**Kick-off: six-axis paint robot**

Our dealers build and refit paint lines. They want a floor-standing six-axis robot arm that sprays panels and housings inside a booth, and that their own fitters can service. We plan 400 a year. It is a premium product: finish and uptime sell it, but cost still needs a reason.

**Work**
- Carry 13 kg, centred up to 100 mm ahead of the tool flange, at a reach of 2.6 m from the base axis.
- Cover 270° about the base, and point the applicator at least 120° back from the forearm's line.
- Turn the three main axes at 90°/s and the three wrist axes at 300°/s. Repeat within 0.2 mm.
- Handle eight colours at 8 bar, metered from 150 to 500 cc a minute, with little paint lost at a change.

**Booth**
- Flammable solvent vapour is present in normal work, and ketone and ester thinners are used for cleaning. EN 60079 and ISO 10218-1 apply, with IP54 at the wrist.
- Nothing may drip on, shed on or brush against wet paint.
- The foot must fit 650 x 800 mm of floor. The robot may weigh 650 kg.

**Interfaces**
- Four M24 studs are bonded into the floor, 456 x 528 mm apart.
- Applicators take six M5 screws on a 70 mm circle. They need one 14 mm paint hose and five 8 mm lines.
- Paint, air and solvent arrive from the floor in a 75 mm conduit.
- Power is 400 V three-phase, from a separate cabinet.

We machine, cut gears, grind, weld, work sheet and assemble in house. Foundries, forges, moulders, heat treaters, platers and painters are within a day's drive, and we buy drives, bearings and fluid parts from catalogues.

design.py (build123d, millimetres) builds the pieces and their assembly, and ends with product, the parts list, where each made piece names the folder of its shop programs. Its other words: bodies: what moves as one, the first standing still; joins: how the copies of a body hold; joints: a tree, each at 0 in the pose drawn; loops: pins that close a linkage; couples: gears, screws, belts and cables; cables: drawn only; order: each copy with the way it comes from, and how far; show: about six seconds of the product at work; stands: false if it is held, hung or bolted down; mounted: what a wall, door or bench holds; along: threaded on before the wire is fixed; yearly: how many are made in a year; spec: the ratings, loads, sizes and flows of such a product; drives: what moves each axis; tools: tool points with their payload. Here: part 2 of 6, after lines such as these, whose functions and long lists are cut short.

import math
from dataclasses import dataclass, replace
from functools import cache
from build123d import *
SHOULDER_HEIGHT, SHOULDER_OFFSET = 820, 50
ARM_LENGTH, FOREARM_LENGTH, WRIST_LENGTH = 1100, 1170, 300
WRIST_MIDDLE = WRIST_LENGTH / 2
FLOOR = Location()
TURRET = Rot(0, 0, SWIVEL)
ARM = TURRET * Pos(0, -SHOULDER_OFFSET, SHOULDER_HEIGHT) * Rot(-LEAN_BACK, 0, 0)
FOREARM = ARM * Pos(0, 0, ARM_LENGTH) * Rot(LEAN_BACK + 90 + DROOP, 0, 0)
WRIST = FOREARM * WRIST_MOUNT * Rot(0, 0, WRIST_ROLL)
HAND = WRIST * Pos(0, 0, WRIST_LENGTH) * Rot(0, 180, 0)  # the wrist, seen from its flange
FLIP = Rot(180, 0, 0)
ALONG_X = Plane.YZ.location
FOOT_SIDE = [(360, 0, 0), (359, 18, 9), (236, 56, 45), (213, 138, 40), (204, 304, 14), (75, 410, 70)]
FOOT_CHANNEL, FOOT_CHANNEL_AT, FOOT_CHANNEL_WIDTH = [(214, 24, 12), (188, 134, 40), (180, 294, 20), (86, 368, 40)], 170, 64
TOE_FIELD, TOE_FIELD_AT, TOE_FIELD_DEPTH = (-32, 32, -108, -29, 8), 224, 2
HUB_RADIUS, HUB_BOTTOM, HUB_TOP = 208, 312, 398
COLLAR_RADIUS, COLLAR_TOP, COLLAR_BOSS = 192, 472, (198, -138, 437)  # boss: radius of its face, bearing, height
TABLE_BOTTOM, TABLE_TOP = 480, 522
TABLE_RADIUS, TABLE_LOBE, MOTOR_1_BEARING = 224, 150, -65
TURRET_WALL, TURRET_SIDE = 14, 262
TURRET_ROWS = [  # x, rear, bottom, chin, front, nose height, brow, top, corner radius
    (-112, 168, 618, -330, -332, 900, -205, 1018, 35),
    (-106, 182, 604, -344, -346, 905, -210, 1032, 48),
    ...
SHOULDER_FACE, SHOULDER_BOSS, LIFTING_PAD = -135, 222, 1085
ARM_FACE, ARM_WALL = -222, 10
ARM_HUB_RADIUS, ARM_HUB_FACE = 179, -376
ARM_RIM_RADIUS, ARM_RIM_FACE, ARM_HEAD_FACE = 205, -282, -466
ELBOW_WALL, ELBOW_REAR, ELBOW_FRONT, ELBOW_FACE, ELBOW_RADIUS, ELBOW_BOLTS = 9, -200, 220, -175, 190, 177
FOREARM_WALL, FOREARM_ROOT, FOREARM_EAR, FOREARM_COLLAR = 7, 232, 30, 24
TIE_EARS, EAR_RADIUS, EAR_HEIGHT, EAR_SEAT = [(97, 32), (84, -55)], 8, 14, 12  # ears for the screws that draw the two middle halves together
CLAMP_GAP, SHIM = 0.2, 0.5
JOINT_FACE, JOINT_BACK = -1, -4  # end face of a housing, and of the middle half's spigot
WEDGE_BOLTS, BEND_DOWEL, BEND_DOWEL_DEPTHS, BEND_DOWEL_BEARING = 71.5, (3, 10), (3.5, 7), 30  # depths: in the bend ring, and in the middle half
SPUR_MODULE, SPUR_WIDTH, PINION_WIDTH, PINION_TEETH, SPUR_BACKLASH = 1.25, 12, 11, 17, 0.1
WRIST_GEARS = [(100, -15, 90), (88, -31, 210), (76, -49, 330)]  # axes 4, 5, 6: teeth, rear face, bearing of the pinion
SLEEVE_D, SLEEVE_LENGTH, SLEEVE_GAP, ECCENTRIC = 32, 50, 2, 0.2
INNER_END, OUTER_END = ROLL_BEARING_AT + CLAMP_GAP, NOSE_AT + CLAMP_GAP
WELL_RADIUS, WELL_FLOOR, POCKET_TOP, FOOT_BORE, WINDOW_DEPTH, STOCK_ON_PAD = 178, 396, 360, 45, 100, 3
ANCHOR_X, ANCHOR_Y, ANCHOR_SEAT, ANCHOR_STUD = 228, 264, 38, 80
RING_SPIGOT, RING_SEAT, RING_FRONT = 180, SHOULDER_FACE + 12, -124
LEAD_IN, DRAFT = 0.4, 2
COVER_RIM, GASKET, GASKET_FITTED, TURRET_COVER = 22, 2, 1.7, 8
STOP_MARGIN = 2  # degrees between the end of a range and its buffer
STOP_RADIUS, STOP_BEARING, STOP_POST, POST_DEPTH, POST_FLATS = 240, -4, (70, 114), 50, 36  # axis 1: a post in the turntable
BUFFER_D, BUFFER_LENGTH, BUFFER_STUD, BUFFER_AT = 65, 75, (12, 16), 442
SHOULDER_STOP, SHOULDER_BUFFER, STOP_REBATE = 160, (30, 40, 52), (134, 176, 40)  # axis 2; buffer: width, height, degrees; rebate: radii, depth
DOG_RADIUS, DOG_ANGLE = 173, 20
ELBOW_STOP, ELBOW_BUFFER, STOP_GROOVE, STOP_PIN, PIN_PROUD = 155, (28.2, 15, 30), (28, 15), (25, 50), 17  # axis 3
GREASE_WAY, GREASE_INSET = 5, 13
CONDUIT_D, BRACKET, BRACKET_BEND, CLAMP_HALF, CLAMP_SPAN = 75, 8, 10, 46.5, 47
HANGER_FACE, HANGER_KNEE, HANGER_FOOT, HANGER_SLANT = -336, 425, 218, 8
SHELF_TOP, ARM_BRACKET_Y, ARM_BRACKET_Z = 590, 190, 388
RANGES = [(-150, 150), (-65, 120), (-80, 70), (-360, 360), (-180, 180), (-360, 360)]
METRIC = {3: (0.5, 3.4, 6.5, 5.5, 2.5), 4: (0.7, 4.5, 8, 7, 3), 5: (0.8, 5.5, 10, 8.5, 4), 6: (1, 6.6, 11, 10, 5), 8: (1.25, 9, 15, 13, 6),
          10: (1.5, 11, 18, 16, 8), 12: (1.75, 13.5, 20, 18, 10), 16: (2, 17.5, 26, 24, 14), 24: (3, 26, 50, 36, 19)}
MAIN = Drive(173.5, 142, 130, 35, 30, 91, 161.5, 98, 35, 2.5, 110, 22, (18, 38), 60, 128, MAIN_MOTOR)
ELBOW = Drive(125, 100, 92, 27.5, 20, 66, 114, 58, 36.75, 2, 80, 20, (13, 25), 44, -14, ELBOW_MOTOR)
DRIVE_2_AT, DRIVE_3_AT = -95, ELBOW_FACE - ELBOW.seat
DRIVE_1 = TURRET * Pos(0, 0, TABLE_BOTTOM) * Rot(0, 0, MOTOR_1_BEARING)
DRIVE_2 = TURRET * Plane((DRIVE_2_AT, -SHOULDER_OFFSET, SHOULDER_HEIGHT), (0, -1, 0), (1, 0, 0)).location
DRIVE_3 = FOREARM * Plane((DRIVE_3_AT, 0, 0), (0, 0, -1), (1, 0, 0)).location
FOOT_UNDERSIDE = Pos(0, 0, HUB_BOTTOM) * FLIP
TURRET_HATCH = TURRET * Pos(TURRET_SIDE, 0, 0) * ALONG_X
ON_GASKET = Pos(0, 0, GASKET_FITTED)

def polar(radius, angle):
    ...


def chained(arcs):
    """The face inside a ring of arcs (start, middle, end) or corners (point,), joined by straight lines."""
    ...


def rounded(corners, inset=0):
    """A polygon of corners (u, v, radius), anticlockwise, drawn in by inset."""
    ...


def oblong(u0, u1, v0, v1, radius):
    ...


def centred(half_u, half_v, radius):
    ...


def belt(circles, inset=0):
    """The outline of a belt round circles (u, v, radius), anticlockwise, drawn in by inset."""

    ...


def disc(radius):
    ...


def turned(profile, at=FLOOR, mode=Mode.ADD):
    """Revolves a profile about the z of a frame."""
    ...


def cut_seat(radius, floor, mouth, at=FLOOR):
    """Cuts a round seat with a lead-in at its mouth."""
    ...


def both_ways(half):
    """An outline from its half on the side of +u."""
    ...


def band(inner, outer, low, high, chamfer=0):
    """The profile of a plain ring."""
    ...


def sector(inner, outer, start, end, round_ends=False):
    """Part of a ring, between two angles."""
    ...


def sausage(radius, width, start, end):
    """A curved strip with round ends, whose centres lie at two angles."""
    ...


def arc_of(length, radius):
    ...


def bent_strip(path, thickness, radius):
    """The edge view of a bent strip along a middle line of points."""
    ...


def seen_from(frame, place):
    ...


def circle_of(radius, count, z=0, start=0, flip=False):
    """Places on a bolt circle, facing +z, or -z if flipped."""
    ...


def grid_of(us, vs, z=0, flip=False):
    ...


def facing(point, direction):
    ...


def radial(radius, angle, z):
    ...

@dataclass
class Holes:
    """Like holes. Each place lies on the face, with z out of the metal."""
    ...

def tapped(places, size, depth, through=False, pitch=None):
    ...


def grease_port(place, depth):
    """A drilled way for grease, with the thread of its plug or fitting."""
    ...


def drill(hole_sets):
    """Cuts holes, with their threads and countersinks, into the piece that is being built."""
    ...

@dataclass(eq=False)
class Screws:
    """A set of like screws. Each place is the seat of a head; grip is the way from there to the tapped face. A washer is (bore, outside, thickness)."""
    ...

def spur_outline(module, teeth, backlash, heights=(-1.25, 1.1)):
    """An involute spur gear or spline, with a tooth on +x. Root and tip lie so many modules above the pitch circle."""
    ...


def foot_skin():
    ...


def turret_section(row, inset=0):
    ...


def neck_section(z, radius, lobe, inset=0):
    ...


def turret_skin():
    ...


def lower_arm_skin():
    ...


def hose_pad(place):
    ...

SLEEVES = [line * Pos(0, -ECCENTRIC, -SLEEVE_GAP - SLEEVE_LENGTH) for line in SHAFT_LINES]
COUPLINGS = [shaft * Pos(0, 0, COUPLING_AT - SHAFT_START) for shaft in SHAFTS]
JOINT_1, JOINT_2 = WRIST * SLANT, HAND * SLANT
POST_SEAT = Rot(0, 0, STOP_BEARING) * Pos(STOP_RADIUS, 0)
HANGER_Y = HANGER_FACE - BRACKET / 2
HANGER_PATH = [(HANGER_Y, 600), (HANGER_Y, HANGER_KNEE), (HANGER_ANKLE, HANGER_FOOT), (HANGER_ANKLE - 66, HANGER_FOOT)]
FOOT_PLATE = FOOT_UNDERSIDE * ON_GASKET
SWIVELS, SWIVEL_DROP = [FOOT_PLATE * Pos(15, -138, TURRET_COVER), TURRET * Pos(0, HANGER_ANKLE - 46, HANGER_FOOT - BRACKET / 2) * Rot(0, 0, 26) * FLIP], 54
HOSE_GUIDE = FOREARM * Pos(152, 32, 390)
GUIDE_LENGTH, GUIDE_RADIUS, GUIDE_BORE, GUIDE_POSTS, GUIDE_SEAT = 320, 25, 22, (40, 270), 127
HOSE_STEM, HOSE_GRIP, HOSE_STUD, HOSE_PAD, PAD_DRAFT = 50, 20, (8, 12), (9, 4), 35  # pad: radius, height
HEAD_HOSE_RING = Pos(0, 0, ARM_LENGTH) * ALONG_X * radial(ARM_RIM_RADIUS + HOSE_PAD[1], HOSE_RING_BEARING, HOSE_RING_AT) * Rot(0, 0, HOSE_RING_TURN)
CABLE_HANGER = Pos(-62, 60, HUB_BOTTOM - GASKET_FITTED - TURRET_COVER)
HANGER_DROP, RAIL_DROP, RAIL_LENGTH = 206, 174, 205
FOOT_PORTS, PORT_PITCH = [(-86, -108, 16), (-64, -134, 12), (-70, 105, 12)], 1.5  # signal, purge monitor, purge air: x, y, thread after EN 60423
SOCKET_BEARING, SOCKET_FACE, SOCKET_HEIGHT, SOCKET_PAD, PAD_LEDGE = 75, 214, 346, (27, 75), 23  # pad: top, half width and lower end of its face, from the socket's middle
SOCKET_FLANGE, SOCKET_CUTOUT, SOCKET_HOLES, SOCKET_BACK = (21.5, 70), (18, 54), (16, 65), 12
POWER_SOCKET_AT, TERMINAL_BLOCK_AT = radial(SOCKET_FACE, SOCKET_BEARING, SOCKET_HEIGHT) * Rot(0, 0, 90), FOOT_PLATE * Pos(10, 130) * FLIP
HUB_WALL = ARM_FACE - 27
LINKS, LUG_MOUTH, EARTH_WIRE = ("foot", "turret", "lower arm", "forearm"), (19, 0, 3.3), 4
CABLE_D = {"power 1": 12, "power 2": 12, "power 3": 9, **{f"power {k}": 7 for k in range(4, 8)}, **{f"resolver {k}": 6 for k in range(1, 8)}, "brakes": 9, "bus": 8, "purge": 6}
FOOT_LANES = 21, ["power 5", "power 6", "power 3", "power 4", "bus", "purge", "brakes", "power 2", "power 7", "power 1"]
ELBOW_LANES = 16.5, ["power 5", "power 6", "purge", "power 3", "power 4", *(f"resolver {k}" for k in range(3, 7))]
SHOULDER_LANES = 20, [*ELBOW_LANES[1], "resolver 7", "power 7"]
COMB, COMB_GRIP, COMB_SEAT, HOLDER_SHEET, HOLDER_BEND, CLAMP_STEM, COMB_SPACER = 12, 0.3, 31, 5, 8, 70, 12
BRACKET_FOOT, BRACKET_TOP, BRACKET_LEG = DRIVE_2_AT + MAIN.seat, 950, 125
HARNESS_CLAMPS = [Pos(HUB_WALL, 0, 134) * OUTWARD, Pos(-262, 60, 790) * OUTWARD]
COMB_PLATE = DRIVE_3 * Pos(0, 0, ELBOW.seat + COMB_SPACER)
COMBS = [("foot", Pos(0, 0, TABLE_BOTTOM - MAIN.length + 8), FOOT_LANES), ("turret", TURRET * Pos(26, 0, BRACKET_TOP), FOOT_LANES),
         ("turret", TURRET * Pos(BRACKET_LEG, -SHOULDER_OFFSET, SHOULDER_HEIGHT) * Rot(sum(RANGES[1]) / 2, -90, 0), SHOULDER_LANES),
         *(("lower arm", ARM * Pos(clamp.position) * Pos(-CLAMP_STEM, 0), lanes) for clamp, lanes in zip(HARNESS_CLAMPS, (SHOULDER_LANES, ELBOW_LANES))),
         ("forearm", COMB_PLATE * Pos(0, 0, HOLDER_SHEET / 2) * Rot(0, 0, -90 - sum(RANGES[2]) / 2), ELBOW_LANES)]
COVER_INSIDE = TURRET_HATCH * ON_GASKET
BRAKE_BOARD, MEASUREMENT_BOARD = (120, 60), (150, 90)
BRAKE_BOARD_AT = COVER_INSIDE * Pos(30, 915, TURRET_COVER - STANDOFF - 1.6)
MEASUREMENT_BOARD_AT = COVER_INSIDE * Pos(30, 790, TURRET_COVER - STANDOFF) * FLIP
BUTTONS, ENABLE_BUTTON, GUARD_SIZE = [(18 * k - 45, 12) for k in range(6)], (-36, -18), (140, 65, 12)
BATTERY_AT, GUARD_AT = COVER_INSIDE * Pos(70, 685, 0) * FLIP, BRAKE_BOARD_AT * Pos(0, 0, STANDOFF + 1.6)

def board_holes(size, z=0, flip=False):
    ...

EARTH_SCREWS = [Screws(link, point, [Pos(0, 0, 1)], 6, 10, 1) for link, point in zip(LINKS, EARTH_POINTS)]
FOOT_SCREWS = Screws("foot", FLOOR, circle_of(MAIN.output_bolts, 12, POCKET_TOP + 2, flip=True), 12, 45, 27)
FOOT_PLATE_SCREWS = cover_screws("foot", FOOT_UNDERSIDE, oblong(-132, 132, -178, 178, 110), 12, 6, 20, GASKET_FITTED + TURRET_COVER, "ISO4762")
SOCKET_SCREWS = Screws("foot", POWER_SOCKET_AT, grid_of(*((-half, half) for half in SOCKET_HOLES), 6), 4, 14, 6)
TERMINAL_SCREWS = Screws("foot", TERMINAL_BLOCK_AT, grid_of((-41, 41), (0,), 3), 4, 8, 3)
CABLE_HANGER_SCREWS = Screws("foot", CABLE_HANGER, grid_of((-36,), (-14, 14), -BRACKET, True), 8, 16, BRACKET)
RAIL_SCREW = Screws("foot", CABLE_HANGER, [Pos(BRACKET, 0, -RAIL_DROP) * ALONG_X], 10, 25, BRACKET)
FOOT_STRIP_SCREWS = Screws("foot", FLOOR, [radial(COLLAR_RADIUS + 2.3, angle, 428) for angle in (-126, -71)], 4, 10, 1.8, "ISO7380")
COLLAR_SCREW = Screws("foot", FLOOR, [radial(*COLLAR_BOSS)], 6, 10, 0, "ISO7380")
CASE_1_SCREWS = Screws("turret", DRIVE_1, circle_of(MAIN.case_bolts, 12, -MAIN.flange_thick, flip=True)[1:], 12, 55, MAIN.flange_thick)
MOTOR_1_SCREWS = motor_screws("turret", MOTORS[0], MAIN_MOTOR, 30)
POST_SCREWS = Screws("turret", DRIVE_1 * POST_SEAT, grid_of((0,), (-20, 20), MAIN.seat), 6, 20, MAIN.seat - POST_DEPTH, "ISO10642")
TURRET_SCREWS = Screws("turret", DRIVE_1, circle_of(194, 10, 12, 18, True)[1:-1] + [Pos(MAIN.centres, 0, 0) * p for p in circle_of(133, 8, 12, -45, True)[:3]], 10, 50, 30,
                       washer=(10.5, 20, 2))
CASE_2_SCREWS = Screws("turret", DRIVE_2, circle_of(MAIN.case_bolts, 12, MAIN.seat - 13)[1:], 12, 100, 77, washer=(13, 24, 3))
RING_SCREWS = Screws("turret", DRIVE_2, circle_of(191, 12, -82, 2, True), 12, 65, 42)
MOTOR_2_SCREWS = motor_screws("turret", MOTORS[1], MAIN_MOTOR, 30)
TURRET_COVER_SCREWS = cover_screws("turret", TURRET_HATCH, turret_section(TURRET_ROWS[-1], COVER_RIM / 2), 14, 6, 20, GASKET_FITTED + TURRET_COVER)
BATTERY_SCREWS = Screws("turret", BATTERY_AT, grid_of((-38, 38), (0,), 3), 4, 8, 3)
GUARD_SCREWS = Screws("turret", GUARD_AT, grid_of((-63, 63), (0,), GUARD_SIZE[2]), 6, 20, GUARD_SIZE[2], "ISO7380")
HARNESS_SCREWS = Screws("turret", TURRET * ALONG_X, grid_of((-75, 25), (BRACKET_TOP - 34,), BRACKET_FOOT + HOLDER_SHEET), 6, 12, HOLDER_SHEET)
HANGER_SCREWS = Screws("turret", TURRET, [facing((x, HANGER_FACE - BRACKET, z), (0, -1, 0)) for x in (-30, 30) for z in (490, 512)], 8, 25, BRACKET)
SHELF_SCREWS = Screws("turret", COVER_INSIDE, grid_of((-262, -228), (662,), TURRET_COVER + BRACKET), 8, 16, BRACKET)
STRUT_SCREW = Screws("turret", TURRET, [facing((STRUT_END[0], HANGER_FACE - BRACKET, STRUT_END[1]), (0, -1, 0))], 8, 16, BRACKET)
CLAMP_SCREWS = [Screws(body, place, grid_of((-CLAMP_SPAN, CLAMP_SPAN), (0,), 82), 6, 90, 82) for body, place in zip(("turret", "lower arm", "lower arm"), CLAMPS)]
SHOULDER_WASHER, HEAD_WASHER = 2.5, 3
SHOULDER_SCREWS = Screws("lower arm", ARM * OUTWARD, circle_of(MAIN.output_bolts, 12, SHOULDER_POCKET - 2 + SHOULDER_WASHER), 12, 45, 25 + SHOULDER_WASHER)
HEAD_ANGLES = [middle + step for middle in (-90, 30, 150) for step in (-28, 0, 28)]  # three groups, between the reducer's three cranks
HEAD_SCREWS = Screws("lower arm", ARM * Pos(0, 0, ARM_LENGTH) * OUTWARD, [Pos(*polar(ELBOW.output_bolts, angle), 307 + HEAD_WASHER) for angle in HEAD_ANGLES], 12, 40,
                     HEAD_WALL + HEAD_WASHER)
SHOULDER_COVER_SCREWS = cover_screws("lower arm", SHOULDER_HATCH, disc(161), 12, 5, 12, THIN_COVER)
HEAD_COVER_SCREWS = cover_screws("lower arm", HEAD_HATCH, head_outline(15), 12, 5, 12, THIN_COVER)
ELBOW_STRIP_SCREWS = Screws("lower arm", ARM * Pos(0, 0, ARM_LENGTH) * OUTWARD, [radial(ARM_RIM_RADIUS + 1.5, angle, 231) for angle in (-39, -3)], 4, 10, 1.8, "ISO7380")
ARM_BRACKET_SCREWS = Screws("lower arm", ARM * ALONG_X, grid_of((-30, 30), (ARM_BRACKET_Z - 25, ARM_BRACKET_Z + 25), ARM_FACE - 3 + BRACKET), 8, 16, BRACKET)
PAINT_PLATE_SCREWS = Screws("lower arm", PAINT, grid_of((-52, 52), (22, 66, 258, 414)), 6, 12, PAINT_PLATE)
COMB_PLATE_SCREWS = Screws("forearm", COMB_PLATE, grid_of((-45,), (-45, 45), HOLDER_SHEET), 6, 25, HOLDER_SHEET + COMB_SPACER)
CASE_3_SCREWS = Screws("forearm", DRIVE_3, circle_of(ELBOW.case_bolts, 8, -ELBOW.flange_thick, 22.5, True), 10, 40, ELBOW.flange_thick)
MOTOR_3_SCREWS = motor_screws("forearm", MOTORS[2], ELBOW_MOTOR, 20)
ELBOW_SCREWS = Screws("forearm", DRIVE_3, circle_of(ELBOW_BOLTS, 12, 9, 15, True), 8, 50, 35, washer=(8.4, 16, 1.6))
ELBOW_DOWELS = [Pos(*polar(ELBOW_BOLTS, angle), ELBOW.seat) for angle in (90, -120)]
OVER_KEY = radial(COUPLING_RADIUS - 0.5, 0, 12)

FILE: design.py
KEY_SCREWS = [Screws(f"shaft {k}", place, [OVER_KEY], 5, 5, 0, "ISO4026") for k, place in enumerate(COUPLINGS, 4)]
FOREARM_SCREWS = Screws("forearm", FOREARM, grid_of((-102, 102), (-154, 127), FOREARM_ROOT + FOREARM_EAR), 10, 60, FOREARM_EAR + FOREARM_ROOT - ELBOW_FRONT)
FOREARM_DOWELS = [(82, 135), (-82, -162)]
SLEEVE_SCREWS = Screws("forearm", FLOOR, [place * radial(SLEEVE_D / 2 + 8, 0, SLEEVE_LENGTH / 2) for place in SLEEVES], 6, 8, 0, "ISO4026")
GUIDE_SCREWS = Screws("forearm", HOSE_GUIDE, [Pos(GUIDE_SEAT - 152 + 2, 0, z) * ALONG_X for z in GUIDE_POSTS], 5, 10, 2)
# A driver reaches the two mount screws at the sides through holes in the inner housing's oblique flange, and the other four past it
MOUNT_SCREWS = Screws("forearm", WRIST, circle_of(89.5, 2, 4.5) + [Pos(*polar(92, angle), 4.5) for angle in (72, 108, 240, 300)], 5, 16, 4.5)
MOUNT_DOWEL = polar(82, 150)
ROLL_GEAR_SCREWS = Screws("inner housing", WRIST, circle_of(56.5, 12, WRIST_GEARS[0][1], 15, True), 3, 20, SPUR_WIDTH + CLAMP_GAP)
COUPLING_SCREWS = [Screws(body, joint, circle_of(88.7, 12, 5.5, 15), 3, 16, 5.5 - JOINT_FACE, "ISO10642") for body, joint in (("inner housing", JOINT_1), ("outer housing", JOINT_2))]
WEDGE_SCREWS = [Screws("middle housing", joint, circle_of(WEDGE_BOLTS, 6, 10.2), 3, 20, 10.2 - JOINT_BACK + CLAMP_GAP) for joint in (JOINT_1, JOINT_2)]
TIE_SCREWS = [Screws("middle housing", frame, [Pos(x, y, WRIST_MIDDLE - EAR_SEAT) * FLIP for x, y in TIE_EARS], 6, 25, EAR_SEAT) for frame in (WRIST, HAND)]
CAP_SCREWS = Screws("outer housing", HAND, circle_of(54, 8, 7, 22.5, True), 4, 14, OUTER_END - 7)
FLANGE_SCREWS = Screws("flange", HAND, circle_of(34.5, 6, 5, 0, True), 4, 20, 11 + CLAMP_GAP)


# ---------------------------------------------------------------- Foot

ANCHORS = grid_of((-ANCHOR_X, ANCHOR_X), (-ANCHOR_Y, ANCHOR_Y), ANCHOR_SEAT)
FOOT_SEAT = TABLE_BOTTOM - MAIN.length
TOE = Pos(0, *FOOT_SIDE[1][:2]) * Rot(math.degrees(math.atan((FOOT_SIDE[2][1] - FOOT_SIDE[1][1]) / (FOOT_SIDE[2][0] - FOOT_SIDE[1][0]))), 0, 0)
ANCHOR_MOUTHS = [place * Pos(0, 0, 30) for place in ANCHORS]
# The lug of axis 1 carries a buffer on either flank, square to the post where that meets it
LUG, LUG_REACH, LUG_DRAFT, LUG_FLARE, LUG_BASE = Rot(0, 0, MOTOR_1_BEARING + STOP_BEARING + 180), 180 - RANGES[0][1] - STOP_MARGIN, 1.5, 20, 36
LUG_FLANKS = [Rot(0, 0, hand * LUG_REACH) * Pos(STOP_RADIUS, -hand * (POST_FLATS / 2 + BUFFER_LENGTH), BUFFER_AT) * Rot(hand * (LUG_DRAFT - 90), 0, 0) for hand in (1, -1)]
BUFFER_SEATS = [LUG * flank for flank in LUG_FLANKS]
# A cap keeps thinner off each buffer, and is changed with it. It takes 1 of the 8 that part post and buffer at the end of the range
BUFFER_CAP = [(BUFFER_D / 2 - 0.05, 0.5), (BUFFER_D / 2 + 1, 0.5), (BUFFER_D / 2 + 1, BUFFER_LENGTH + 1), (0, BUFFER_LENGTH + 1), (0, BUFFER_LENGTH),
              (BUFFER_D / 2 - 0.05, BUFFER_LENGTH)]
# Reducer 1 drains downward through its seat, and out at the back of the hub
FOOT_DRAIN_DROP = 15
FOOT_DRAIN = [grease_port(radial(HUB_RADIUS - 2, MAIN.grease_at, FOOT_SEAT - FOOT_DRAIN_DROP), HUB_RADIUS + 1 - MAIN.grease_radius),
              Holes([Pos(*polar(MAIN.grease_radius, MAIN.grease_at), FOOT_SEAT)], GREASE_WAY, FOOT_DRAIN_DROP)]
FOOT_SPOTFACES = [Holes(ANCHOR_MOUTHS, 50, 30, flat=True), FOOT_SCREWS.recess(FLOOR, 2)]
FOOT_HOLES = [Holes(ANCHOR_MOUTHS, 25, ANCHOR_SEAT + 35), FOOT_SCREWS.through(FLOOR, -2, 36), FOOT_PLATE_SCREWS.threads(FLOOR), FOOT_STRIP_SCREWS.threads(FLOOR),
              EARTH_SCREWS[0].threads(FLOOR), tapped(BUFFER_SEATS, BUFFER_STUD[0], BUFFER_STUD[1] + 3), SOCKET_SCREWS.threads(FLOOR), COLLAR_SCREW.threads(FLOOR), *FOOT_DRAIN]


def foot_hatch_outline(inset):
    return oblong(inset - 143, 143 - inset, inset - 189, 189 - inset, 121 - inset)


def foot_channel(turn):
    return Rot(0, 0, turn) * Pos(FOOT_CHANNEL_AT, 0, 0) * ALONG_X * rounded(both_ways(FOOT_CHANNEL))


@cache
def foot_casting():
    inner, outer = (tuple((LUG_FLANKS[0] * Pos(side * (BUFFER_D / 2 + 3), 0)).position)[:2] for side in (-1, 1))
    flank = [outer, inner, (WELL_RADIUS + 7, inner[1] + LUG_FLARE)]
    lug = LUG * Pos(0, 0, BUFFER_AT) * chained([((u, hand * v),) for hand in (1, -1) for u, v in flank[::hand]])
    with BuildPart() as casting:
        add(foot_skin())
        extrude(lug, BUFFER_D / 2, taper=LUG_DRAFT)
        extrude(lug, HUB_BOTTOM - BUFFER_AT, taper=-LUG_DRAFT)
        extrude(LUG * Pos(0, 0, HUB_BOTTOM) * oblong(WELL_RADIUS, outer[0] - 5, -LUG_BASE, LUG_BASE, 0), HUB_TOP - 6 - HUB_BOTTOM, taper=LUG_DRAFT)
        # Boss on the collar, and the pad for the power socket
        extrude(Rot(0, 0, COLLAR_BOSS[1]) * Pos(0, 0, HUB_TOP - 8) * oblong(WELL_RADIUS + 6, COLLAR_BOSS[0] + 0.7, -16, 16, 5), 66, taper=1)
        extrude(Rot(0, 0, SOCKET_BEARING) * Pos(0, 0, HUB_BOTTOM) * oblong(WELL_RADIUS, SOCKET_FACE + STOCK_ON_PAD, -SOCKET_PAD[1], SOCKET_PAD[1], 4),
                SOCKET_HEIGHT + SOCKET_PAD[0] - HUB_BOTTOM, taper=1)
        # Well for the reducer, harness bore, connector pocket and the socket's window
        turned([(0, POCKET_TOP - 1), (FOOT_BORE, POCKET_TOP - 1), (FOOT_BORE + 2, WELL_FLOOR), (WELL_RADIUS - 2, WELL_FLOOR, 6), (WELL_RADIUS, COLLAR_TOP), (0, COLLAR_TOP)], mode=Mode.SUBTRACT)
        extrude(Pos(0, 0, HUB_BOTTOM) * foot_hatch_outline(COVER_RIM), POCKET_TOP - HUB_BOTTOM, taper=4, mode=Mode.SUBTRACT)
        extrude(POWER_SOCKET_AT * Pos(0, 0, STOCK_ON_PAD) * centred(*SOCKET_CUTOUT, 4), -WINDOW_DEPTH, mode=Mode.SUBTRACT)
        # Beams and legs are channels, open toward the arch
        for turn in (0, 180):
            extrude(foot_channel(turn), FOOT_CHANNEL_WIDTH, mode=Mode.SUBTRACT)
        # A shallow field round each anchor
        for toe in (Rot(0, 0, turn) * Pos(hand * TOE_FIELD_AT, 0) * TOE for turn in (0, 180) for hand in (1, -1)):
            extrude(toe * Pos(0, 0, -TOE_FIELD_DEPTH) * oblong(*TOE_FIELD), 2 * TOE_FIELD_DEPTH, taper=-30, mode=Mode.SUBTRACT)
        # Flat for the zero mark
        extrude(Rot(0, 0, 10) * Pos(0, 0, 362) * oblong(-24, 24, -230, -HUB_RADIUS + 7, 3), 40, taper=-2, mode=Mode.SUBTRACT)
    return casting.part


def make_foot():
    with BuildPart() as foot:
        add(foot_casting())
        cut_seat(MAIN.output, FOOT_SEAT, WELL_FLOOR)
        extrude(POWER_SOCKET_AT * oblong(-PAD_LEDGE, SOCKET_PAD[0] + 1, -SOCKET_PAD[1] - 1, SOCKET_PAD[1] + 1, 0), STOCK_ON_PAD + 1, mode=Mode.SUBTRACT)
        drill(FOOT_SPOTFACES + FOOT_HOLES)
    return foot.part


def flat_piece(outline, thickness, holes, window=None):
    with BuildPart() as piece:
        extrude(outline, thickness)
        if window:
            extrude(window, thickness, mode=Mode.SUBTRACT)
        drill(holes)
    return piece.part


def gasket_holes(screws, hatch):
    return [Holes([Pos(p.position.X, p.position.Y, GASKET) for p in screws.at(hatch)], METRIC[screws.d][1], GASKET)]


def cover_holes(screws, hatch):
    return [screws.through(hatch * ON_GASKET, end=screws.grip - GASKET_FITTED)]


def swivel_thread(swivel, frame, thickness):
    return tapped([seen_from(frame, swivel)], 16, thickness, True, PORT_PITCH)


FOOT_PLATE_HOLES = cover_holes(FOOT_PLATE_SCREWS, FOOT_UNDERSIDE)
FOOT_PLATE_THREADS = [*(screws.threads(FOOT_PLATE, TURRET_COVER) for screws in (CABLE_HANGER_SCREWS, TERMINAL_SCREWS)), swivel_thread(SWIVELS[0], FOOT_PLATE, TURRET_COVER),
                      *(tapped([Pos(x, y, TURRET_COVER)], d, TURRET_COVER, True, PORT_PITCH) for x, y, d in FOOT_PORTS)]
FOOT_PLATE_FLAT = foot_hatch_outline(0), TURRET_COVER, FOOT_PLATE_HOLES + FOOT_PLATE_THREADS
FOOT_GASKET_FLAT = foot_hatch_outline(1), GASKET, gasket_holes(FOOT_PLATE_SCREWS, FOOT_UNDERSIDE), foot_hatch_outline(COVER_RIM - 1)


def make_foot_plate():
    return flat_piece(*FOOT_PLATE_FLAT)


def make_foot_gasket():
    return flat_piece(*FOOT_GASKET_FLAT)


CABLE_HANGER_PATH, CABLE_HANGER_WIDTH = [(-50, -BRACKET / 2), (BRACKET / 2, -BRACKET / 2), (BRACKET / 2, -HANGER_DROP)], 56
CABLE_HANGER_HOLES = [CABLE_HANGER_SCREWS.through(CABLE_HANGER), RAIL_SCREW.through(CABLE_HANGER)]


def make_cable_hanger():
    with BuildPart() as hanger:
        extrude(Plane.XZ * bent_strip(CABLE_HANGER_PATH, BRACKET, BRACKET_BEND), CABLE_HANGER_WIDTH / 2, both=True)
        drill(CABLE_HANGER_HOLES)
    return hanger.part


RAIL_PROFILE = band(0, 16, 0, RAIL_LENGTH, 1)
RAIL_HOLES = [tapped([FLIP], 10, 23)]


def round_piece(profile, holes=()):
    with BuildPart() as piece:
        turned(profile)
        drill(holes)
    return piece.part


def make_cable_rail():
    return round_piece(RAIL_PROFILE, RAIL_HOLES)


FOOT_STRIP = (COLLAR_RADIUS + 0.8, -130, -67, 419, 49)  # inner radius, from, to, lower edge, width
ELBOW_STRIP = (ARM_RIM_RADIUS, -43, 1, 180, 60)
STRIP, POINTER = 1.5, (-79, 12, 12)  # the foot's strip points at the zero mark: bearing, half width, length


def index_strip(sizes, screws, pointer=None):
    radius, start, end, low, width = sizes
    with BuildPart() as strip:
        if pointer:
            bearing, half, length = pointer
            extrude(radial(radius, bearing, low) * rounded([(-half, 0, 0), (0, -length, 0), (half, 0, 0)]), 2 * STRIP, both=True)
            turned(band(radius, radius + STRIP, low - 2 * length, low + width), mode=Mode.INTERSECT)
        extrude(Pos(0, 0, low) * sector(radius, radius + STRIP, start, end), width)
        drill([screws.through(screws.frame, end=3)])
    return strip.part


def make_foot_index_strip():
    return index_strip(FOOT_STRIP, FOOT_STRIP_SCREWS, POINTER)


def make_elbow_index_strip():
    return index_strip(ELBOW_STRIP, ELBOW_STRIP_SCREWS)


# ---------------------------------------------------------------- Gear cases and pinions of axes 1 to 3

CENTRE_TUBE_WALL = 4
TUBE_SEAL = (7.5, 8)  # DIN 3760: section, width


def gear_rooms(drive):
    """The round pockets of a gear case: x, radius, floor, and the face that each opens to."""
    pinion = drive.module * (drive.pinion / 2 + 1) + 2
    return {"gear": (0, drive.case, drive.gear[1] + 5, 0),
            "tube": (0, drive.tube + 1, drive.gear[1], drive.seat),
            "seal": (0, drive.tube + TUBE_SEAL[0], drive.seat - TUBE_SEAL[1] - 1, drive.seat),
            "pilot": (drive.centres, drive.motor.pilot / 2, drive.seat - 4, drive.seat),
            "pinion": (drive.centres, pinion, drive.gear[0] - 6, drive.seat)}


def cut_gear_rooms(drive):
    for x, radius, floor, face in gear_rooms(drive).values():
        cut_seat(radius, floor, face, Pos(x, 0))


def motor_threads(screws, frame, drive):
    return tapped(screws.at(frame, screws.grip), screws.d, drive.seat - drive.gear[1])


def rim_port(drive, rim, angle):
    """The grease port of a gear room, from outside the purged room."""
    return grease_port(radial(rim, angle, drive.gear[0] + 3), rim - drive.case + 3)


TABLE_PORT, ELBOW_PORT = rim_port(MAIN, TABLE_RADIUS - 0.5, 190), rim_port(ELBOW, ELBOW_RADIUS + 1, 30)
SHOULDER_PORT = grease_port(Pos(*polar(0.8 * MAIN.case, -155), MAIN.seat), MAIN.seat - gear_rooms(MAIN)["gear"][2])
# The stop pin is m6, and its seat is reamed under size
PIN_SEAT = Holes([Pos(ELBOW_STOP, 0) * FLIP], STOP_PIN[0] - 0.03, STOP_PIN[1] - PIN_PROUD, reamed=True)
TABLE_RIM = TABLE_TOP - TABLE_BOTTOM
TABLE_CIRCLES = [(0, 0, TABLE_RADIUS), (*polar(226, -85), 20), (MAIN.centres, 0, TABLE_LOBE)]
TABLE_BOSS = [(0, 0, 163), (MAIN.centres, 0, 118)]
TURNTABLE_HOLES_UNDER = [CASE_1_SCREWS.threads(DRIVE_1), TURRET_SCREWS.recess(DRIVE_1, 12), TURRET_SCREWS.through(DRIVE_1)]
TURNTABLE_HOLES_OVER = [motor_threads(MOTOR_1_SCREWS, DRIVE_1, MAIN), EARTH_SCREWS[1].threads(DRIVE_1), POST_SCREWS.through(DRIVE_1)]
TURNTABLE_HOLES_SIDE = [HANGER_SCREWS.threads(DRIVE_1), TABLE_PORT]
TURRET_DOWELS = [Pos(*polar(194, angle), TABLE_RIM) for angle in (108, -108)]
TURNTABLE_DOWEL_HOLES = [Holes(TURRET_DOWELS, 8, 14, reamed=True)]


@cache
def turntable_casting():
    front = seen_from(DRIVE_1, TURRET) * Pos(0, 0, TABLE_BOTTOM)
    with BuildPart() as casting:
        extrude(belt(TABLE_CIRCLES), TABLE_RIM, taper=2)
        extrude(front * oblong(-48, 48, HANGER_FACE, -230, 6), TABLE_RIM, taper=1)
        extrude(Pos(0, 0, TABLE_RIM) * belt(TABLE_BOSS), MAIN.seat - TABLE_RIM, taper=1.5)
    return casting.part


def make_turntable():
    with BuildPart() as table:
        add(turntable_casting())
        cut_gear_rooms(MAIN)
        cut_seat(STOP_POST[0] / 2, POST_DEPTH, 0, POST_SEAT)
        drill(TURNTABLE_HOLES_UNDER + TURNTABLE_HOLES_OVER + TURNTABLE_HOLES_SIDE + TURNTABLE_DOWEL_HOLES)
    return table.part


# The post meets each buffer with a flat. Two screws draw it on the floor of its socket and keep the flats square
POST_PROFILE = band(0, STOP_POST[0] / 2 + 0.03, POST_DEPTH - STOP_POST[1], POST_DEPTH, 1.5)
POST_HOLES = [POST_SCREWS.threads(POST_SCREWS.frame)]


def make_stop_post():
    with BuildPart() as post:
        turned(POST_PROFILE)
        with BuildSketch():
            Circle(STOP_POST[0])
            Rectangle(3 * STOP_POST[0], POST_FLATS, mode=Mode.SUBTRACT)
        extrude(amount=POST_DEPTH - STOP_POST[1], mode=Mode.SUBTRACT)
        drill(POST_HOLES)
    return post.part


SHOULDER_CASE_CIRCLES = [(0, 0, 177), (MAIN.centres, 0, 116)]
SHOULDER_CASE_HOLES = [CASE_2_SCREWS.recess(DRIVE_2, 13), CASE_2_SCREWS.through(DRIVE_2, end=47), motor_threads(MOTOR_2_SCREWS, DRIVE_2, MAIN), SHOULDER_PORT,
                       HARNESS_SCREWS.threads(DRIVE_2)]


@cache
def shoulder_case_casting():
    with BuildPart() as casting:
        extrude(belt(SHOULDER_CASE_CIRCLES), MAIN.seat, taper=1)
    return casting.part


def make_shoulder_gear_case():
    with BuildPart() as case:
        add(shoulder_case_casting())
        cut_gear_rooms(MAIN)
        drill(SHOULDER_CASE_HOLES)
    return case.part


ELBOW_CASE_HOLES_UNDER = [CASE_3_SCREWS.threads(DRIVE_3), ELBOW_SCREWS.recess(DRIVE_3, 9), ELBOW_SCREWS.through(DRIVE_3), PIN_SEAT]
ELBOW_CASE_HOLES_OVER = [motor_threads(MOTOR_3_SCREWS, DRIVE_3, ELBOW), COMB_PLATE_SCREWS.threads(DRIVE_3), EARTH_SCREWS[3].threads(DRIVE_3), Holes(ELBOW_DOWELS, 8, 12, reamed=True)]


@cache
def elbow_case_casting():
    with BuildPart() as casting:
        extrude(disc(ELBOW_RADIUS + 1), ELBOW.seat, taper=1.5)
    return casting.part


def make_elbow_gear_case():
    with BuildPart() as case:
        add(elbow_case_casting())
        cut_gear_rooms(ELBOW)
        drill(ELBOW_CASE_HOLES_UNDER + ELBOW_CASE_HOLES_OVER + [ELBOW_PORT])
    return case.part


def pinion_profile(drive):
    """The bore is R6, to be shrunk on the motor's shaft."""
    return band(drive.motor.shaft / 2 - 0.015, drive.module * (drive.pinion / 2 + 1), -drive.motor.tip, -drive.motor.shoulder, 0.5)


def pinion_keyway(drive):
    return drive.motor.key[0], drive.motor.shaft / 2 + drive.motor.key[1] + 0.3


def spur_gear(profile, module, teeth, low, high, keyway=None, holes=(), backlash=SPUR_BACKLASH):
    with BuildPart() as gaps:
        extrude(Pos(0, 0, low) * disc(module * (teeth / 2 + 2)), high - low)
        extrude(Pos(0, 0, low) * spur_outline(module, teeth, backlash), high - low, mode=Mode.SUBTRACT)
    with BuildPart() as gear:
        turned(profile)
        add(gaps.part, mode=Mode.SUBTRACT)
        if keyway:
            Box(keyway[1], keyway[0], 300, align=(Align.MIN, Align.CENTER, Align.CENTER), mode=Mode.SUBTRACT)
        drill(holes)
    return gear.part


def motor_pinion(drive):
    return spur_gear(pinion_profile(drive), drive.module, drive.pinion, -drive.motor.tip, -drive.motor.shoulder, pinion_keyway(drive))


def make_main_pinion():
    return motor_pinion(MAIN)


def make_elbow_pinion():
    return motor_pinion(ELBOW)


def lane(lanes, name):
    """Where a cable lies in a comb, with x along its slot. The earth wire lies in the middle."""
    radius, cables = lanes
    return Rot(0, 0, 360 * cables.index(name) / len(cables)) * Pos(radius, 0) if name in cables else FLOOR


def comb_flat(lanes):
    """The cables are pushed in by slots. The one comb that sits in a reducer's tube passes the purge air by them."""
    with BuildSketch() as outline:
        Circle(COMB_SEAT + 0.8)
        for name in lanes[1]:
            with Locations(lane(lanes, name)):
                Circle((CABLE_D[name] - COMB_GRIP) / 2, mode=Mode.SUBTRACT)
                Rectangle(20, 0.7 * CABLE_D[name], align=(Align.MIN, Align.CENTER), mode=Mode.SUBTRACT)
    return outline.face(), COMB, [Holes([Pos(0, 0, COMB)], EARTH_WIRE - COMB_GRIP, COMB)]


FOOT_COMB_FLAT, SHOULDER_COMB_FLAT, ELBOW_COMB_FLAT = (comb_flat(lanes) for lanes in (FOOT_LANES, SHOULDER_LANES, ELBOW_LANES))
COMB_PLACES = [frame * Pos(0, 0, -COMB / 2) for _, frame, _ in COMBS]


def make_foot_comb():
    return flat_piece(*FOOT_COMB_FLAT)


def make_shoulder_comb():
    return flat_piece(*SHOULDER_COMB_FLAT)


def make_elbow_comb():
    return flat_piece(*ELBOW_COMB_FLAT)


def comb_seats(frame, *numbers):
    return Holes([seen_from(frame, COMBS[k][1] * Pos(0, 0, HOLDER_SHEET / 2)) for k in numbers], 2 * COMB_SEAT, HOLDER_SHEET)


HARNESS_PATH = [*((BRACKET_FOOT + HOLDER_SHEET / 2, BRACKET_TOP - drop) for drop in (46, 0)), (BRACKET_LEG, BRACKET_TOP), (BRACKET_LEG, SHOULDER_HEIGHT - 44)]
HARNESS_SIDES, HARNESS_HOLES = (-94, 44), [HARNESS_SCREWS.through(TURRET), comb_seats(TURRET, 1, 2)]
HARNESS_NOTCH = (-6, BRACKET_TOP - 40)  # y, z


def make_harness_bracket():
    with BuildPart() as bracket:
        extrude(Plane.XZ.offset(-HARNESS_SIDES[1]) * bent_strip(HARNESS_PATH, HOLDER_SHEET, HOLDER_BEND), HARNESS_SIDES[1] - HARNESS_SIDES[0])
        with Locations((BRACKET_LEG, *HARNESS_NOTCH)):
            Box(2 * HOLDER_SHEET, 100, 200, align=(Align.CENTER, Align.MIN, Align.MAX), mode=Mode.SUBTRACT)
        drill(HARNESS_HOLES)
    return bracket.part


COMB_PLATE_FLAT = (belt([(0, 0, COMB_SEAT + 9), *((place.position.X, place.position.Y, 10) for place in COMB_PLATE_SCREWS.places[::-1])]), HOLDER_SHEET,
                   [COMB_PLATE_SCREWS.through(COMB_PLATE, end=HOLDER_SHEET), comb_seats(COMB_PLATE, 5)])


def make_comb_plate():
    return flat_piece(*COMB_PLATE_FLAT)


# ---------------------------------------------------------------- Turret

SHOULDER_AXIS = Pos(0, -SHOULDER_OFFSET, SHOULDER_HEIGHT) * ALONG_X
TURRET_STUDS = [facing((161, -274, 943), (0.4, -1, 1)), facing((192, -362, 833), (0.2, -1, 0.4))]
# A hose leads the grease port of gear case 2 out of the purged room, to a boss in the rear wall: x, inner face, outer face
GREASE_BOSS = (20, 172, 197.5)
GREASE_BOSS_AT = [facing((GREASE_BOSS[0], y, (DRIVE_2 * SHOULDER_PORT.places[0]).position.Z), (0, side, 0)) for y, side in zip(GREASE_BOSS[1:], (-1, 1))]
TURRET_PORT = tapped(GREASE_BOSS_AT[1:], 10, GREASE_BOSS[2] - GREASE_BOSS[1], True, 1)
TURRET_RING_HOLES = [replace(RING_SCREWS.threads(TURRET), depth=42)]

TURRET_HOLES = [TURRET_SCREWS.threads(TURRET), TURRET_COVER_SCREWS.threads(TURRET), tapped(TURRET_STUDS, 8, 8), TURRET_PORT,
                tapped([Pos(-5, -SHOULDER_OFFSET, LIFTING_PAD)], 16, 24), Holes([seen_from(TURRET, DRIVE_1 * place * FLIP) for place in TURRET_DOWELS], 8, 12, reamed=True)]


@cache
def turret_room():
    """The cored inside."""
    left = TURRET_ROWS[0][0] + TURRET_WALL
    rows = [(left, *TURRET_ROWS[2][1:]), *TURRET_ROWS[4:]]
    with BuildPart() as room:
        loft([Pos(row[0], 0, 0) * ALONG_X * turret_section(row, TURRET_WALL) for row in rows])
        split(bisect_by=Plane.YZ.offset(TURRET_SIDE - COVER_RIM), keep=Keep.BOTTOM)
        extrude(Pos(TURRET_SIDE + 5, 0, 0) * ALONG_X * turret_section(TURRET_ROWS[-1], COVER_RIM), -40)
        extrude(neck_section(560, 158, 121), 110)
        split(bisect_by=Plane.YZ.offset(left + 1))
        extrude(neck_section(TABLE_TOP - 5, 169, 123), 55)
        extrude(SHOULDER_AXIS * Pos(0, 0, SHOULDER_FACE - 5) * disc(RING_SPIGOT - 3), 50)
        extrude(GREASE_BOSS_AT[0] * disc(12), -18, taper=-10, mode=Mode.SUBTRACT)
    return room.part


def make_turret():
    with BuildPart() as turret:
        add(turret_skin())
        add(turret_room(), mode=Mode.SUBTRACT)
        split(bisect_by=Plane.XY.offset(LIFTING_PAD), keep=Keep.BOTTOM)
        cut_seat(RING_SPIGOT, RING_SEAT, SHOULDER_FACE, SHOULDER_AXIS)
        drill(TURRET_RING_HOLES + TURRET_HOLES)
    return turret.part


RING_BACK = SHOULDER_FACE - DRIVE_2_AT
RING_PROFILE = [(MAIN.case, RING_FRONT, 1), (184, RING_FRONT, 1), (205, RING_BACK - 22), (205, RING_BACK, 1), (RING_SPIGOT - 0.06, RING_BACK),
                (RING_SPIGOT - 0.06, -MAIN.flange_thick, 1), (MAIN.case, -MAIN.flange_thick, 1)]
RING_HOLES_FRONT = [RING_SCREWS.recess(DRIVE_2, 42), RING_SCREWS.through(DRIVE_2)]
# The lower arm's dog runs in a rebate of the ring, with a buffer bonded into either end
DOG_REACH = DOG_ANGLE / 2 + STOP_MARGIN + arc_of(SHOULDER_BUFFER[0] / 2, SHOULDER_STOP)
SHOULDER_BUFFERS_AT = (270 + RANGES[1][0] - DOG_REACH - SHOULDER_BUFFER[2], 270 + RANGES[1][1] + DOG_REACH)
REBATE_ENDS = (SHOULDER_BUFFERS_AT[0] + 1.2, SHOULDER_BUFFERS_AT[1] + SHOULDER_BUFFER[2] - 1.2)
RING_HOLES_BACK = [replace(CASE_2_SCREWS.threads(DRIVE_2), depth=-MAIN.flange_thick - RING_FRONT)]


def stop_rebate():
    return Pos(0, 0, RING_FRONT + STOP_REBATE[2]) * sector(*STOP_REBATE[:2], *REBATE_ENDS, True)


def make_shoulder_ring():
    with BuildPart() as ring:
        turned(RING_PROFILE)
        extrude(stop_rebate(), -STOP_REBATE[2], mode=Mode.SUBTRACT)
        drill(RING_HOLES_FRONT + RING_HOLES_BACK)
    return ring.part


def curved_buffer(radius, width, height, angle):
    return flat_piece(sausage(radius, width, 0, angle), height, [])


def make_shoulder_buffer():
    return curved_buffer(SHOULDER_STOP, *SHOULDER_BUFFER)


def make_elbow_buffer():
    return curved_buffer(ELBOW_STOP, *ELBOW_BUFFER)


def on_cover(frame, places):
    return [Pos(*tuple(seen_from(COVER_INSIDE, frame * place).position)[:2], TURRET_COVER) for place in places]


STANDOFFS = on_cover(BRAKE_BOARD_AT, board_holes(BRAKE_BOARD)) + on_cover(MEASUREMENT_BOARD_AT, board_holes(MEASUREMENT_BOARD))
BUTTON_SEATS = on_cover(BRAKE_BOARD_AT, [Pos(*place) for place in (*BUTTONS, ENABLE_BUTTON)])
TURRET_COVER_HOLES = [Holes(STANDOFFS, 4.2, TURRET_COVER), tapped(BUTTON_SEATS, 10, TURRET_COVER, True), SHELF_SCREWS.threads(COVER_INSIDE, TURRET_COVER),
                      BATTERY_SCREWS.threads(COVER_INSIDE, TURRET_COVER), GUARD_SCREWS.threads(COVER_INSIDE, TURRET_COVER)]
TURRET_COVER_FLAT = turret_section(TURRET_ROWS[-1], -3), TURRET_COVER, cover_holes(TURRET_COVER_SCREWS, TURRET_HATCH) + TURRET_COVER_HOLES


def make_turret_cover():
    return flat_piece(*TURRET_COVER_FLAT)


TURRET_GASKET_FLAT = turret_section(TURRET_ROWS[-1], 1), GASKET, gasket_holes(TURRET_COVER_SCREWS, TURRET_HATCH), turret_section(TURRET_ROWS[-1], COVER_RIM - 1)


def make_turret_gasket():
    return flat_piece(*TURRET_GASKET_FLAT)


# The brake buttons lie under a lid that takes a key to remove
GUARD_POCKET, GUARD_HOLES = (56, 28, 14, 9), [GUARD_SCREWS.through(GUARD_AT)]  # half sizes, corner radius, depth


def make_button_guard():
    with BuildPart() as guard:
        Box(*GUARD_SIZE, align=(Align.CENTER, Align.CENTER, Align.MIN))
        extrude(centred(*GUARD_POCKET[:3]), GUARD_POCKET[3], mode=Mode.SUBTRACT)
        drill(GUARD_HOLES)
    return guard.part


def bare_board(size):
    return flat_piece(oblong(-size[0] / 2, size[0] / 2, -size[1] / 2, size[1] / 2, 0), 1.6, [Holes(board_holes(size, 1.6), 3.2, 1.6)])


def make_brake_release_board():
    return bare_board(BRAKE_BOARD)


def make_measurement_board():
    return bare_board(MEASUREMENT_BOARD)


# ---------------------------------------------------------------- Hose brackets

HANGER_HEAD = [(46, 450), (264, 526), (264, 556), (240, 556), (46, 484), (46, 530), (-46, 530)]  # x, z
HANGER_SHIN = Pos(0, HANGER_Y, HANGER_KNEE) * Rot(90 - HANGER_SLANT, 0, 0)
HANGER_WAIST = [(46, -12), (30, -45), (30, -165), (62, -181)]  # half width, way up the shin
HANGER_HOLES = [HANGER_SCREWS.through(TURRET), STRUT_SCREW.through(TURRET), swivel_thread(SWIVELS[1], TURRET, BRACKET)]


def make_hose_hanger():
    narrow, wide = HANGER_WAIST[0][0], HANGER_WAIST[-1][0]
    front = [(-wide, 0), (wide, 0), (wide, 330), (narrow, 330), *HANGER_HEAD, (-narrow, 330), (-wide, 330)]
    with BuildPart() as hanger:
        extrude(ALONG_X * bent_strip(HANGER_PATH, BRACKET, BRACKET_BEND), 300, both=True)
        extrude(Plane.XZ * chained([(corner,) for corner in front]), 500, mode=Mode.INTERSECT)
        for hand in (1, -1):
            extrude(HANGER_SHIN * chained([((hand * u, v),) for u, v in [*HANGER_WAIST, (100, -12)]]), BRACKET, both=True, mode=Mode.SUBTRACT)
        drill(HANGER_HOLES)
    return hanger.part


SHELF_LEG_X = TURRET_SIDE + GASKET_FITTED + TURRET_COVER + BRACKET / 2
SHELF_MIDDLE, SHELF_TAB_Y = SHELF_TOP - BRACKET / 2, HANGER_FACE + BRACKET / 2
SHELF_LEG, SHELF_TAB = (-278, -212, 680), (226, 266, 520)  # from, to, free end
SHELF_ROOT = BRACKET_BEND + BRACKET / 2
SHELF_PLAN = [(278, -394, 6), (402, -394, 6), (402, -335, 20), (320, SHELF_LEG[1], 10), (SHELF_LEG_X + SHELF_ROOT + 8, SHELF_LEG[1], 0), (SHELF_LEG_X + SHELF_ROOT + 8, -288, 0),
              (SHELF_TAB[0], -288, 6), (SHELF_TAB[0], SHELF_TAB_Y + SHELF_ROOT + 6, 0), (278, SHELF_TAB_Y + SHELF_ROOT + 6, 0)]
SHELF_HOLES = [SHELF_SCREWS.through(TURRET), STRUT_SCREW.threads(TURRET, BRACKET), CLAMP_SCREWS[0].threads(TURRET, BRACKET)]


def make_hose_shelf():
    leg = [(SHELF_LEG_X + SHELF_ROOT + 9, SHELF_MIDDLE), (SHELF_LEG_X, SHELF_MIDDLE), (SHELF_LEG_X, SHELF_LEG[2])]
    tab = [(SHELF_TAB_Y + SHELF_ROOT + 7, SHELF_MIDDLE), (SHELF_TAB_Y, SHELF_MIDDLE), (SHELF_TAB_Y, SHELF_TAB[2])]
    with BuildPart() as shelf:
        extrude(Pos(0, 0, SHELF_TOP - BRACKET) * rounded(SHELF_PLAN), BRACKET)
        extrude(Plane.XZ.offset(-SHELF_LEG[1]) * bent_strip(leg, BRACKET, BRACKET_BEND), SHELF_LEG[1] - SHELF_LEG[0])
        extrude(Plane.YZ.offset(SHELF_TAB[0]) * bent_strip(tab, BRACKET, BRACKET_BEND), SHELF_TAB[1] - SHELF_TAB[0])
        drill(SHELF_HOLES)
    return shelf.part


ARM_BRACKET_PATH = [(ARM_FACE - 3 + BRACKET / 2, -48), (ARM_FACE - 3 + BRACKET / 2, ARM_BRACKET_Y), (140, ARM_BRACKET_Y)]
ARM_BRACKET_HALF = [(-260, 42), (-196, 42), (-182, 60), (-138, 60), (-122, 42), (80, 42), (96, 60), (140, 60)]  # x, half width
ARM_BRACKET_HOLES = [ARM_BRACKET_SCREWS.through(ARM), *(screws.threads(ARM, BRACKET) for screws in CLAMP_SCREWS[1:])]


def make_arm_bracket():
    rear = [(x, ARM_BRACKET_Z - half, 0) for x, half in ARM_BRACKET_HALF] + [(x, ARM_BRACKET_Z + half, 0) for x, half in ARM_BRACKET_HALF[::-1]]
    with BuildPart() as bracket:
        extrude(bent_strip(ARM_BRACKET_PATH, BRACKET, BRACKET_BEND), 500)
        extrude(Plane.XZ * rounded(rear), 300, both=True, mode=Mode.INTERSECT)
        drill(ARM_BRACKET_HOLES)
    return bracket.part


GUIDE_HOLES = [Holes([place * Pos(0, 0, 48) for place in GUIDE_SCREWS.at(HOSE_GUIDE)], 10, 48, flat=True), GUIDE_SCREWS.through(HOSE_GUIDE, end=3)]


def make_hose_guide():
    return round_piece(band(GUIDE_BORE, GUIDE_RADIUS, 0, GUIDE_LENGTH), GUIDE_HOLES)


# ---------------------------------------------------------------- Lower arm

ELBOW_AXIS = Pos(0, 0, ARM_LENGTH) * ALONG_X
SHOULDER_SEAT, HEAD_SEAT, PILOT_DEPTH = DRIVE_2_AT - MAIN.length, DRIVE_3_AT - ELBOW.length, 4
ARM_BOSS, ARM_RECESS, ARM_BORE, BACK_FACE = 137, 134, 40, 70.5
HEAD_PAD = Plane((-300, -133, 895), (1, 0, 0), (0, -0.91, -0.41)).location
ARM_STUDS = [facing((x, -118, z), (0, -1, 0)) for x, z in ((-323, 613), (-323, 661), (-240, 612), (-240, 712), (-240, 800))]
PAINT_FLAT, BRACKET_FLAT = (4, 432), (ARM_BRACKET_Z - 48, ARM_BRACKET_Z + 48)
# The pin of axis 3 runs in a groove, with a buffer pressed into either end
PIN_REACH = STOP_MARGIN + arc_of((STOP_PIN[0] + ELBOW_BUFFER[0]) / 2, ELBOW_STOP)
GROOVE_ENDS = (RANGES[2][0] - PIN_REACH - ELBOW_BUFFER[2], RANGES[2][1] + PIN_REACH + ELBOW_BUFFER[2])
ELBOW_BUFFERS_AT = (GROOVE_ENDS[0], GROOVE_ENDS[1] - ELBOW_BUFFER[2])
SHOULDER_OPENING, SHOULDER_REBATE, HEAD_OPENING, HEAD_REBATE = 149, 156, 27, 20  # radii, and insets from the head's outline
PUMP_MOTOR_WAY = 64
# A straight driver reaches three screws of reducer 3 by the hatch, and six by plugged holes in the head
ACCESS_THREAD, ACCESS_PLUGS_AT = 22, (442, 426, 418)
ACCESS_PLUGS = [seen_from(ARM, HEAD_SCREWS.frame) * Pos(*polar(ELBOW.output_bolts, angle), z) for angle, z in zip(HEAD_ANGLES[3:], ACCESS_PLUGS_AT + ACCESS_PLUGS_AT[::-1])]
ACCESS_HOLES = replace(tapped([plug * Pos(0, 0, 19) for plug in ACCESS_PLUGS], ACCESS_THREAD, 32, pitch=PORT_PITCH), depth=68)
# The grease of reducers 2 and 3 passes their seats to a plug at the back of the hub, and to one on a boss at the back of the head
HUB_DRAIN_AT, HUB_DRAIN_SLANT, HUB_DRAIN_BEARING = (ARM_FACE + HUB_WALL) / 2, 15, MAIN.grease_at - 180
HUB_DRAIN = [grease_port(ALONG_X * radial(ARM_HUB_RADIUS + 2, HUB_DRAIN_BEARING, HUB_DRAIN_AT), 53),
             Holes([ALONG_X * Rot(0, 0, HUB_DRAIN_BEARING) * Pos(MAIN.grease_radius, 0, SHOULDER_SEAT) * Rot(0, -HUB_DRAIN_SLANT, 0) * Pos(0, 0, 1)], GREASE_WAY, 52)]
HEAD_WAY, HEAD_BOSS = ELBOW_AXIS * Pos(*polar(ELBOW.grease_radius, ELBOW.grease_at), HEAD_SEAT), 185
HEAD_BOSS_AT = facing((HEAD_SEAT - 12, HEAD_BOSS, HEAD_WAY.position.Z), (0, 1, 0))
HEAD_DRAIN = [grease_port(HEAD_BOSS_AT, round(HEAD_BOSS + 2 - HEAD_WAY.position.Y)), Holes([HEAD_WAY], GREASE_WAY, HEAD_SEAT - HEAD_BOSS_AT.position.X)]
WASHER_SEATS = Holes(SHOULDER_SCREWS.at(ARM, SHOULDER_WASHER - 2), 26, 2, flat=True)
ARM_HOLES = [WASHER_SEATS, SHOULDER_SCREWS.through(ARM, SHOULDER_WASHER), replace(HEAD_SCREWS.through(ARM, HEAD_WASHER), places=[place * FLIP for place in HEAD_SCREWS.at(ARM, HEAD_SCREWS.grip)]),
             SHOULDER_COVER_SCREWS.threads(ARM), HEAD_COVER_SCREWS.threads(ARM), ELBOW_STRIP_SCREWS.threads(ARM), ARM_BRACKET_SCREWS.threads(ARM, ARM_WALL + 1),
             PAINT_PLATE_SCREWS.threads(ARM, ARM_WALL + 1), EARTH_SCREWS[2].threads(ARM), tapped(ARM_STUDS + [HEAD_PAD * place for place in grid_of((-31, 3), (-28, 28), 3)], 8, 7),
             tapped(HARNESS_CLAMPS, 8, 14), tapped([HEAD_HOSE_RING], HOSE_STUD[0], HOSE_STUD[1] + 2), ACCESS_HOLES, *HUB_DRAIN, *HEAD_DRAIN]


@cache
def lower_arm_casting():
    with BuildPart() as casting:
        add(lower_arm_skin())
        turned([(0, ARM_FACE - 1), (ARM_BOSS + 1, ARM_FACE - 1), (ARM_BOSS, SHOULDER_SEAT + PILOT_DEPTH), (0, SHOULDER_SEAT + PILOT_DEPTH)], ALONG_X)
        # Stop dog of axis 2
        extrude(Pos(ARM_FACE, 0, 0) * ALONG_X * sector(ARM_BOSS - 2, DOG_RADIUS, 90 - DOG_ANGLE / 2, 90 + DOG_ANGLE / 2), SHOULDER_SEAT + PILOT_DEPTH - ARM_FACE)
        # Calibration lug under the hub
        extrude(Plane.XZ * oblong(-252, -225, -194, -170, 4), -48, taper=DRAFT)
        # Pad and studs for the user's equipment
        extrude(HEAD_PAD * Pos(0, 0, -4) * oblong(-50, 50, -56, 56, 14), 7, taper=40)
        for place in ARM_STUDS:
            extrude(place * Pos(0, 0, -12) * disc(13), 12, taper=10)
        extrude(HEAD_BOSS_AT * disc(10), -18, taper=-10)
        hose_pad(HEAD_HOSE_RING)
    return casting.part
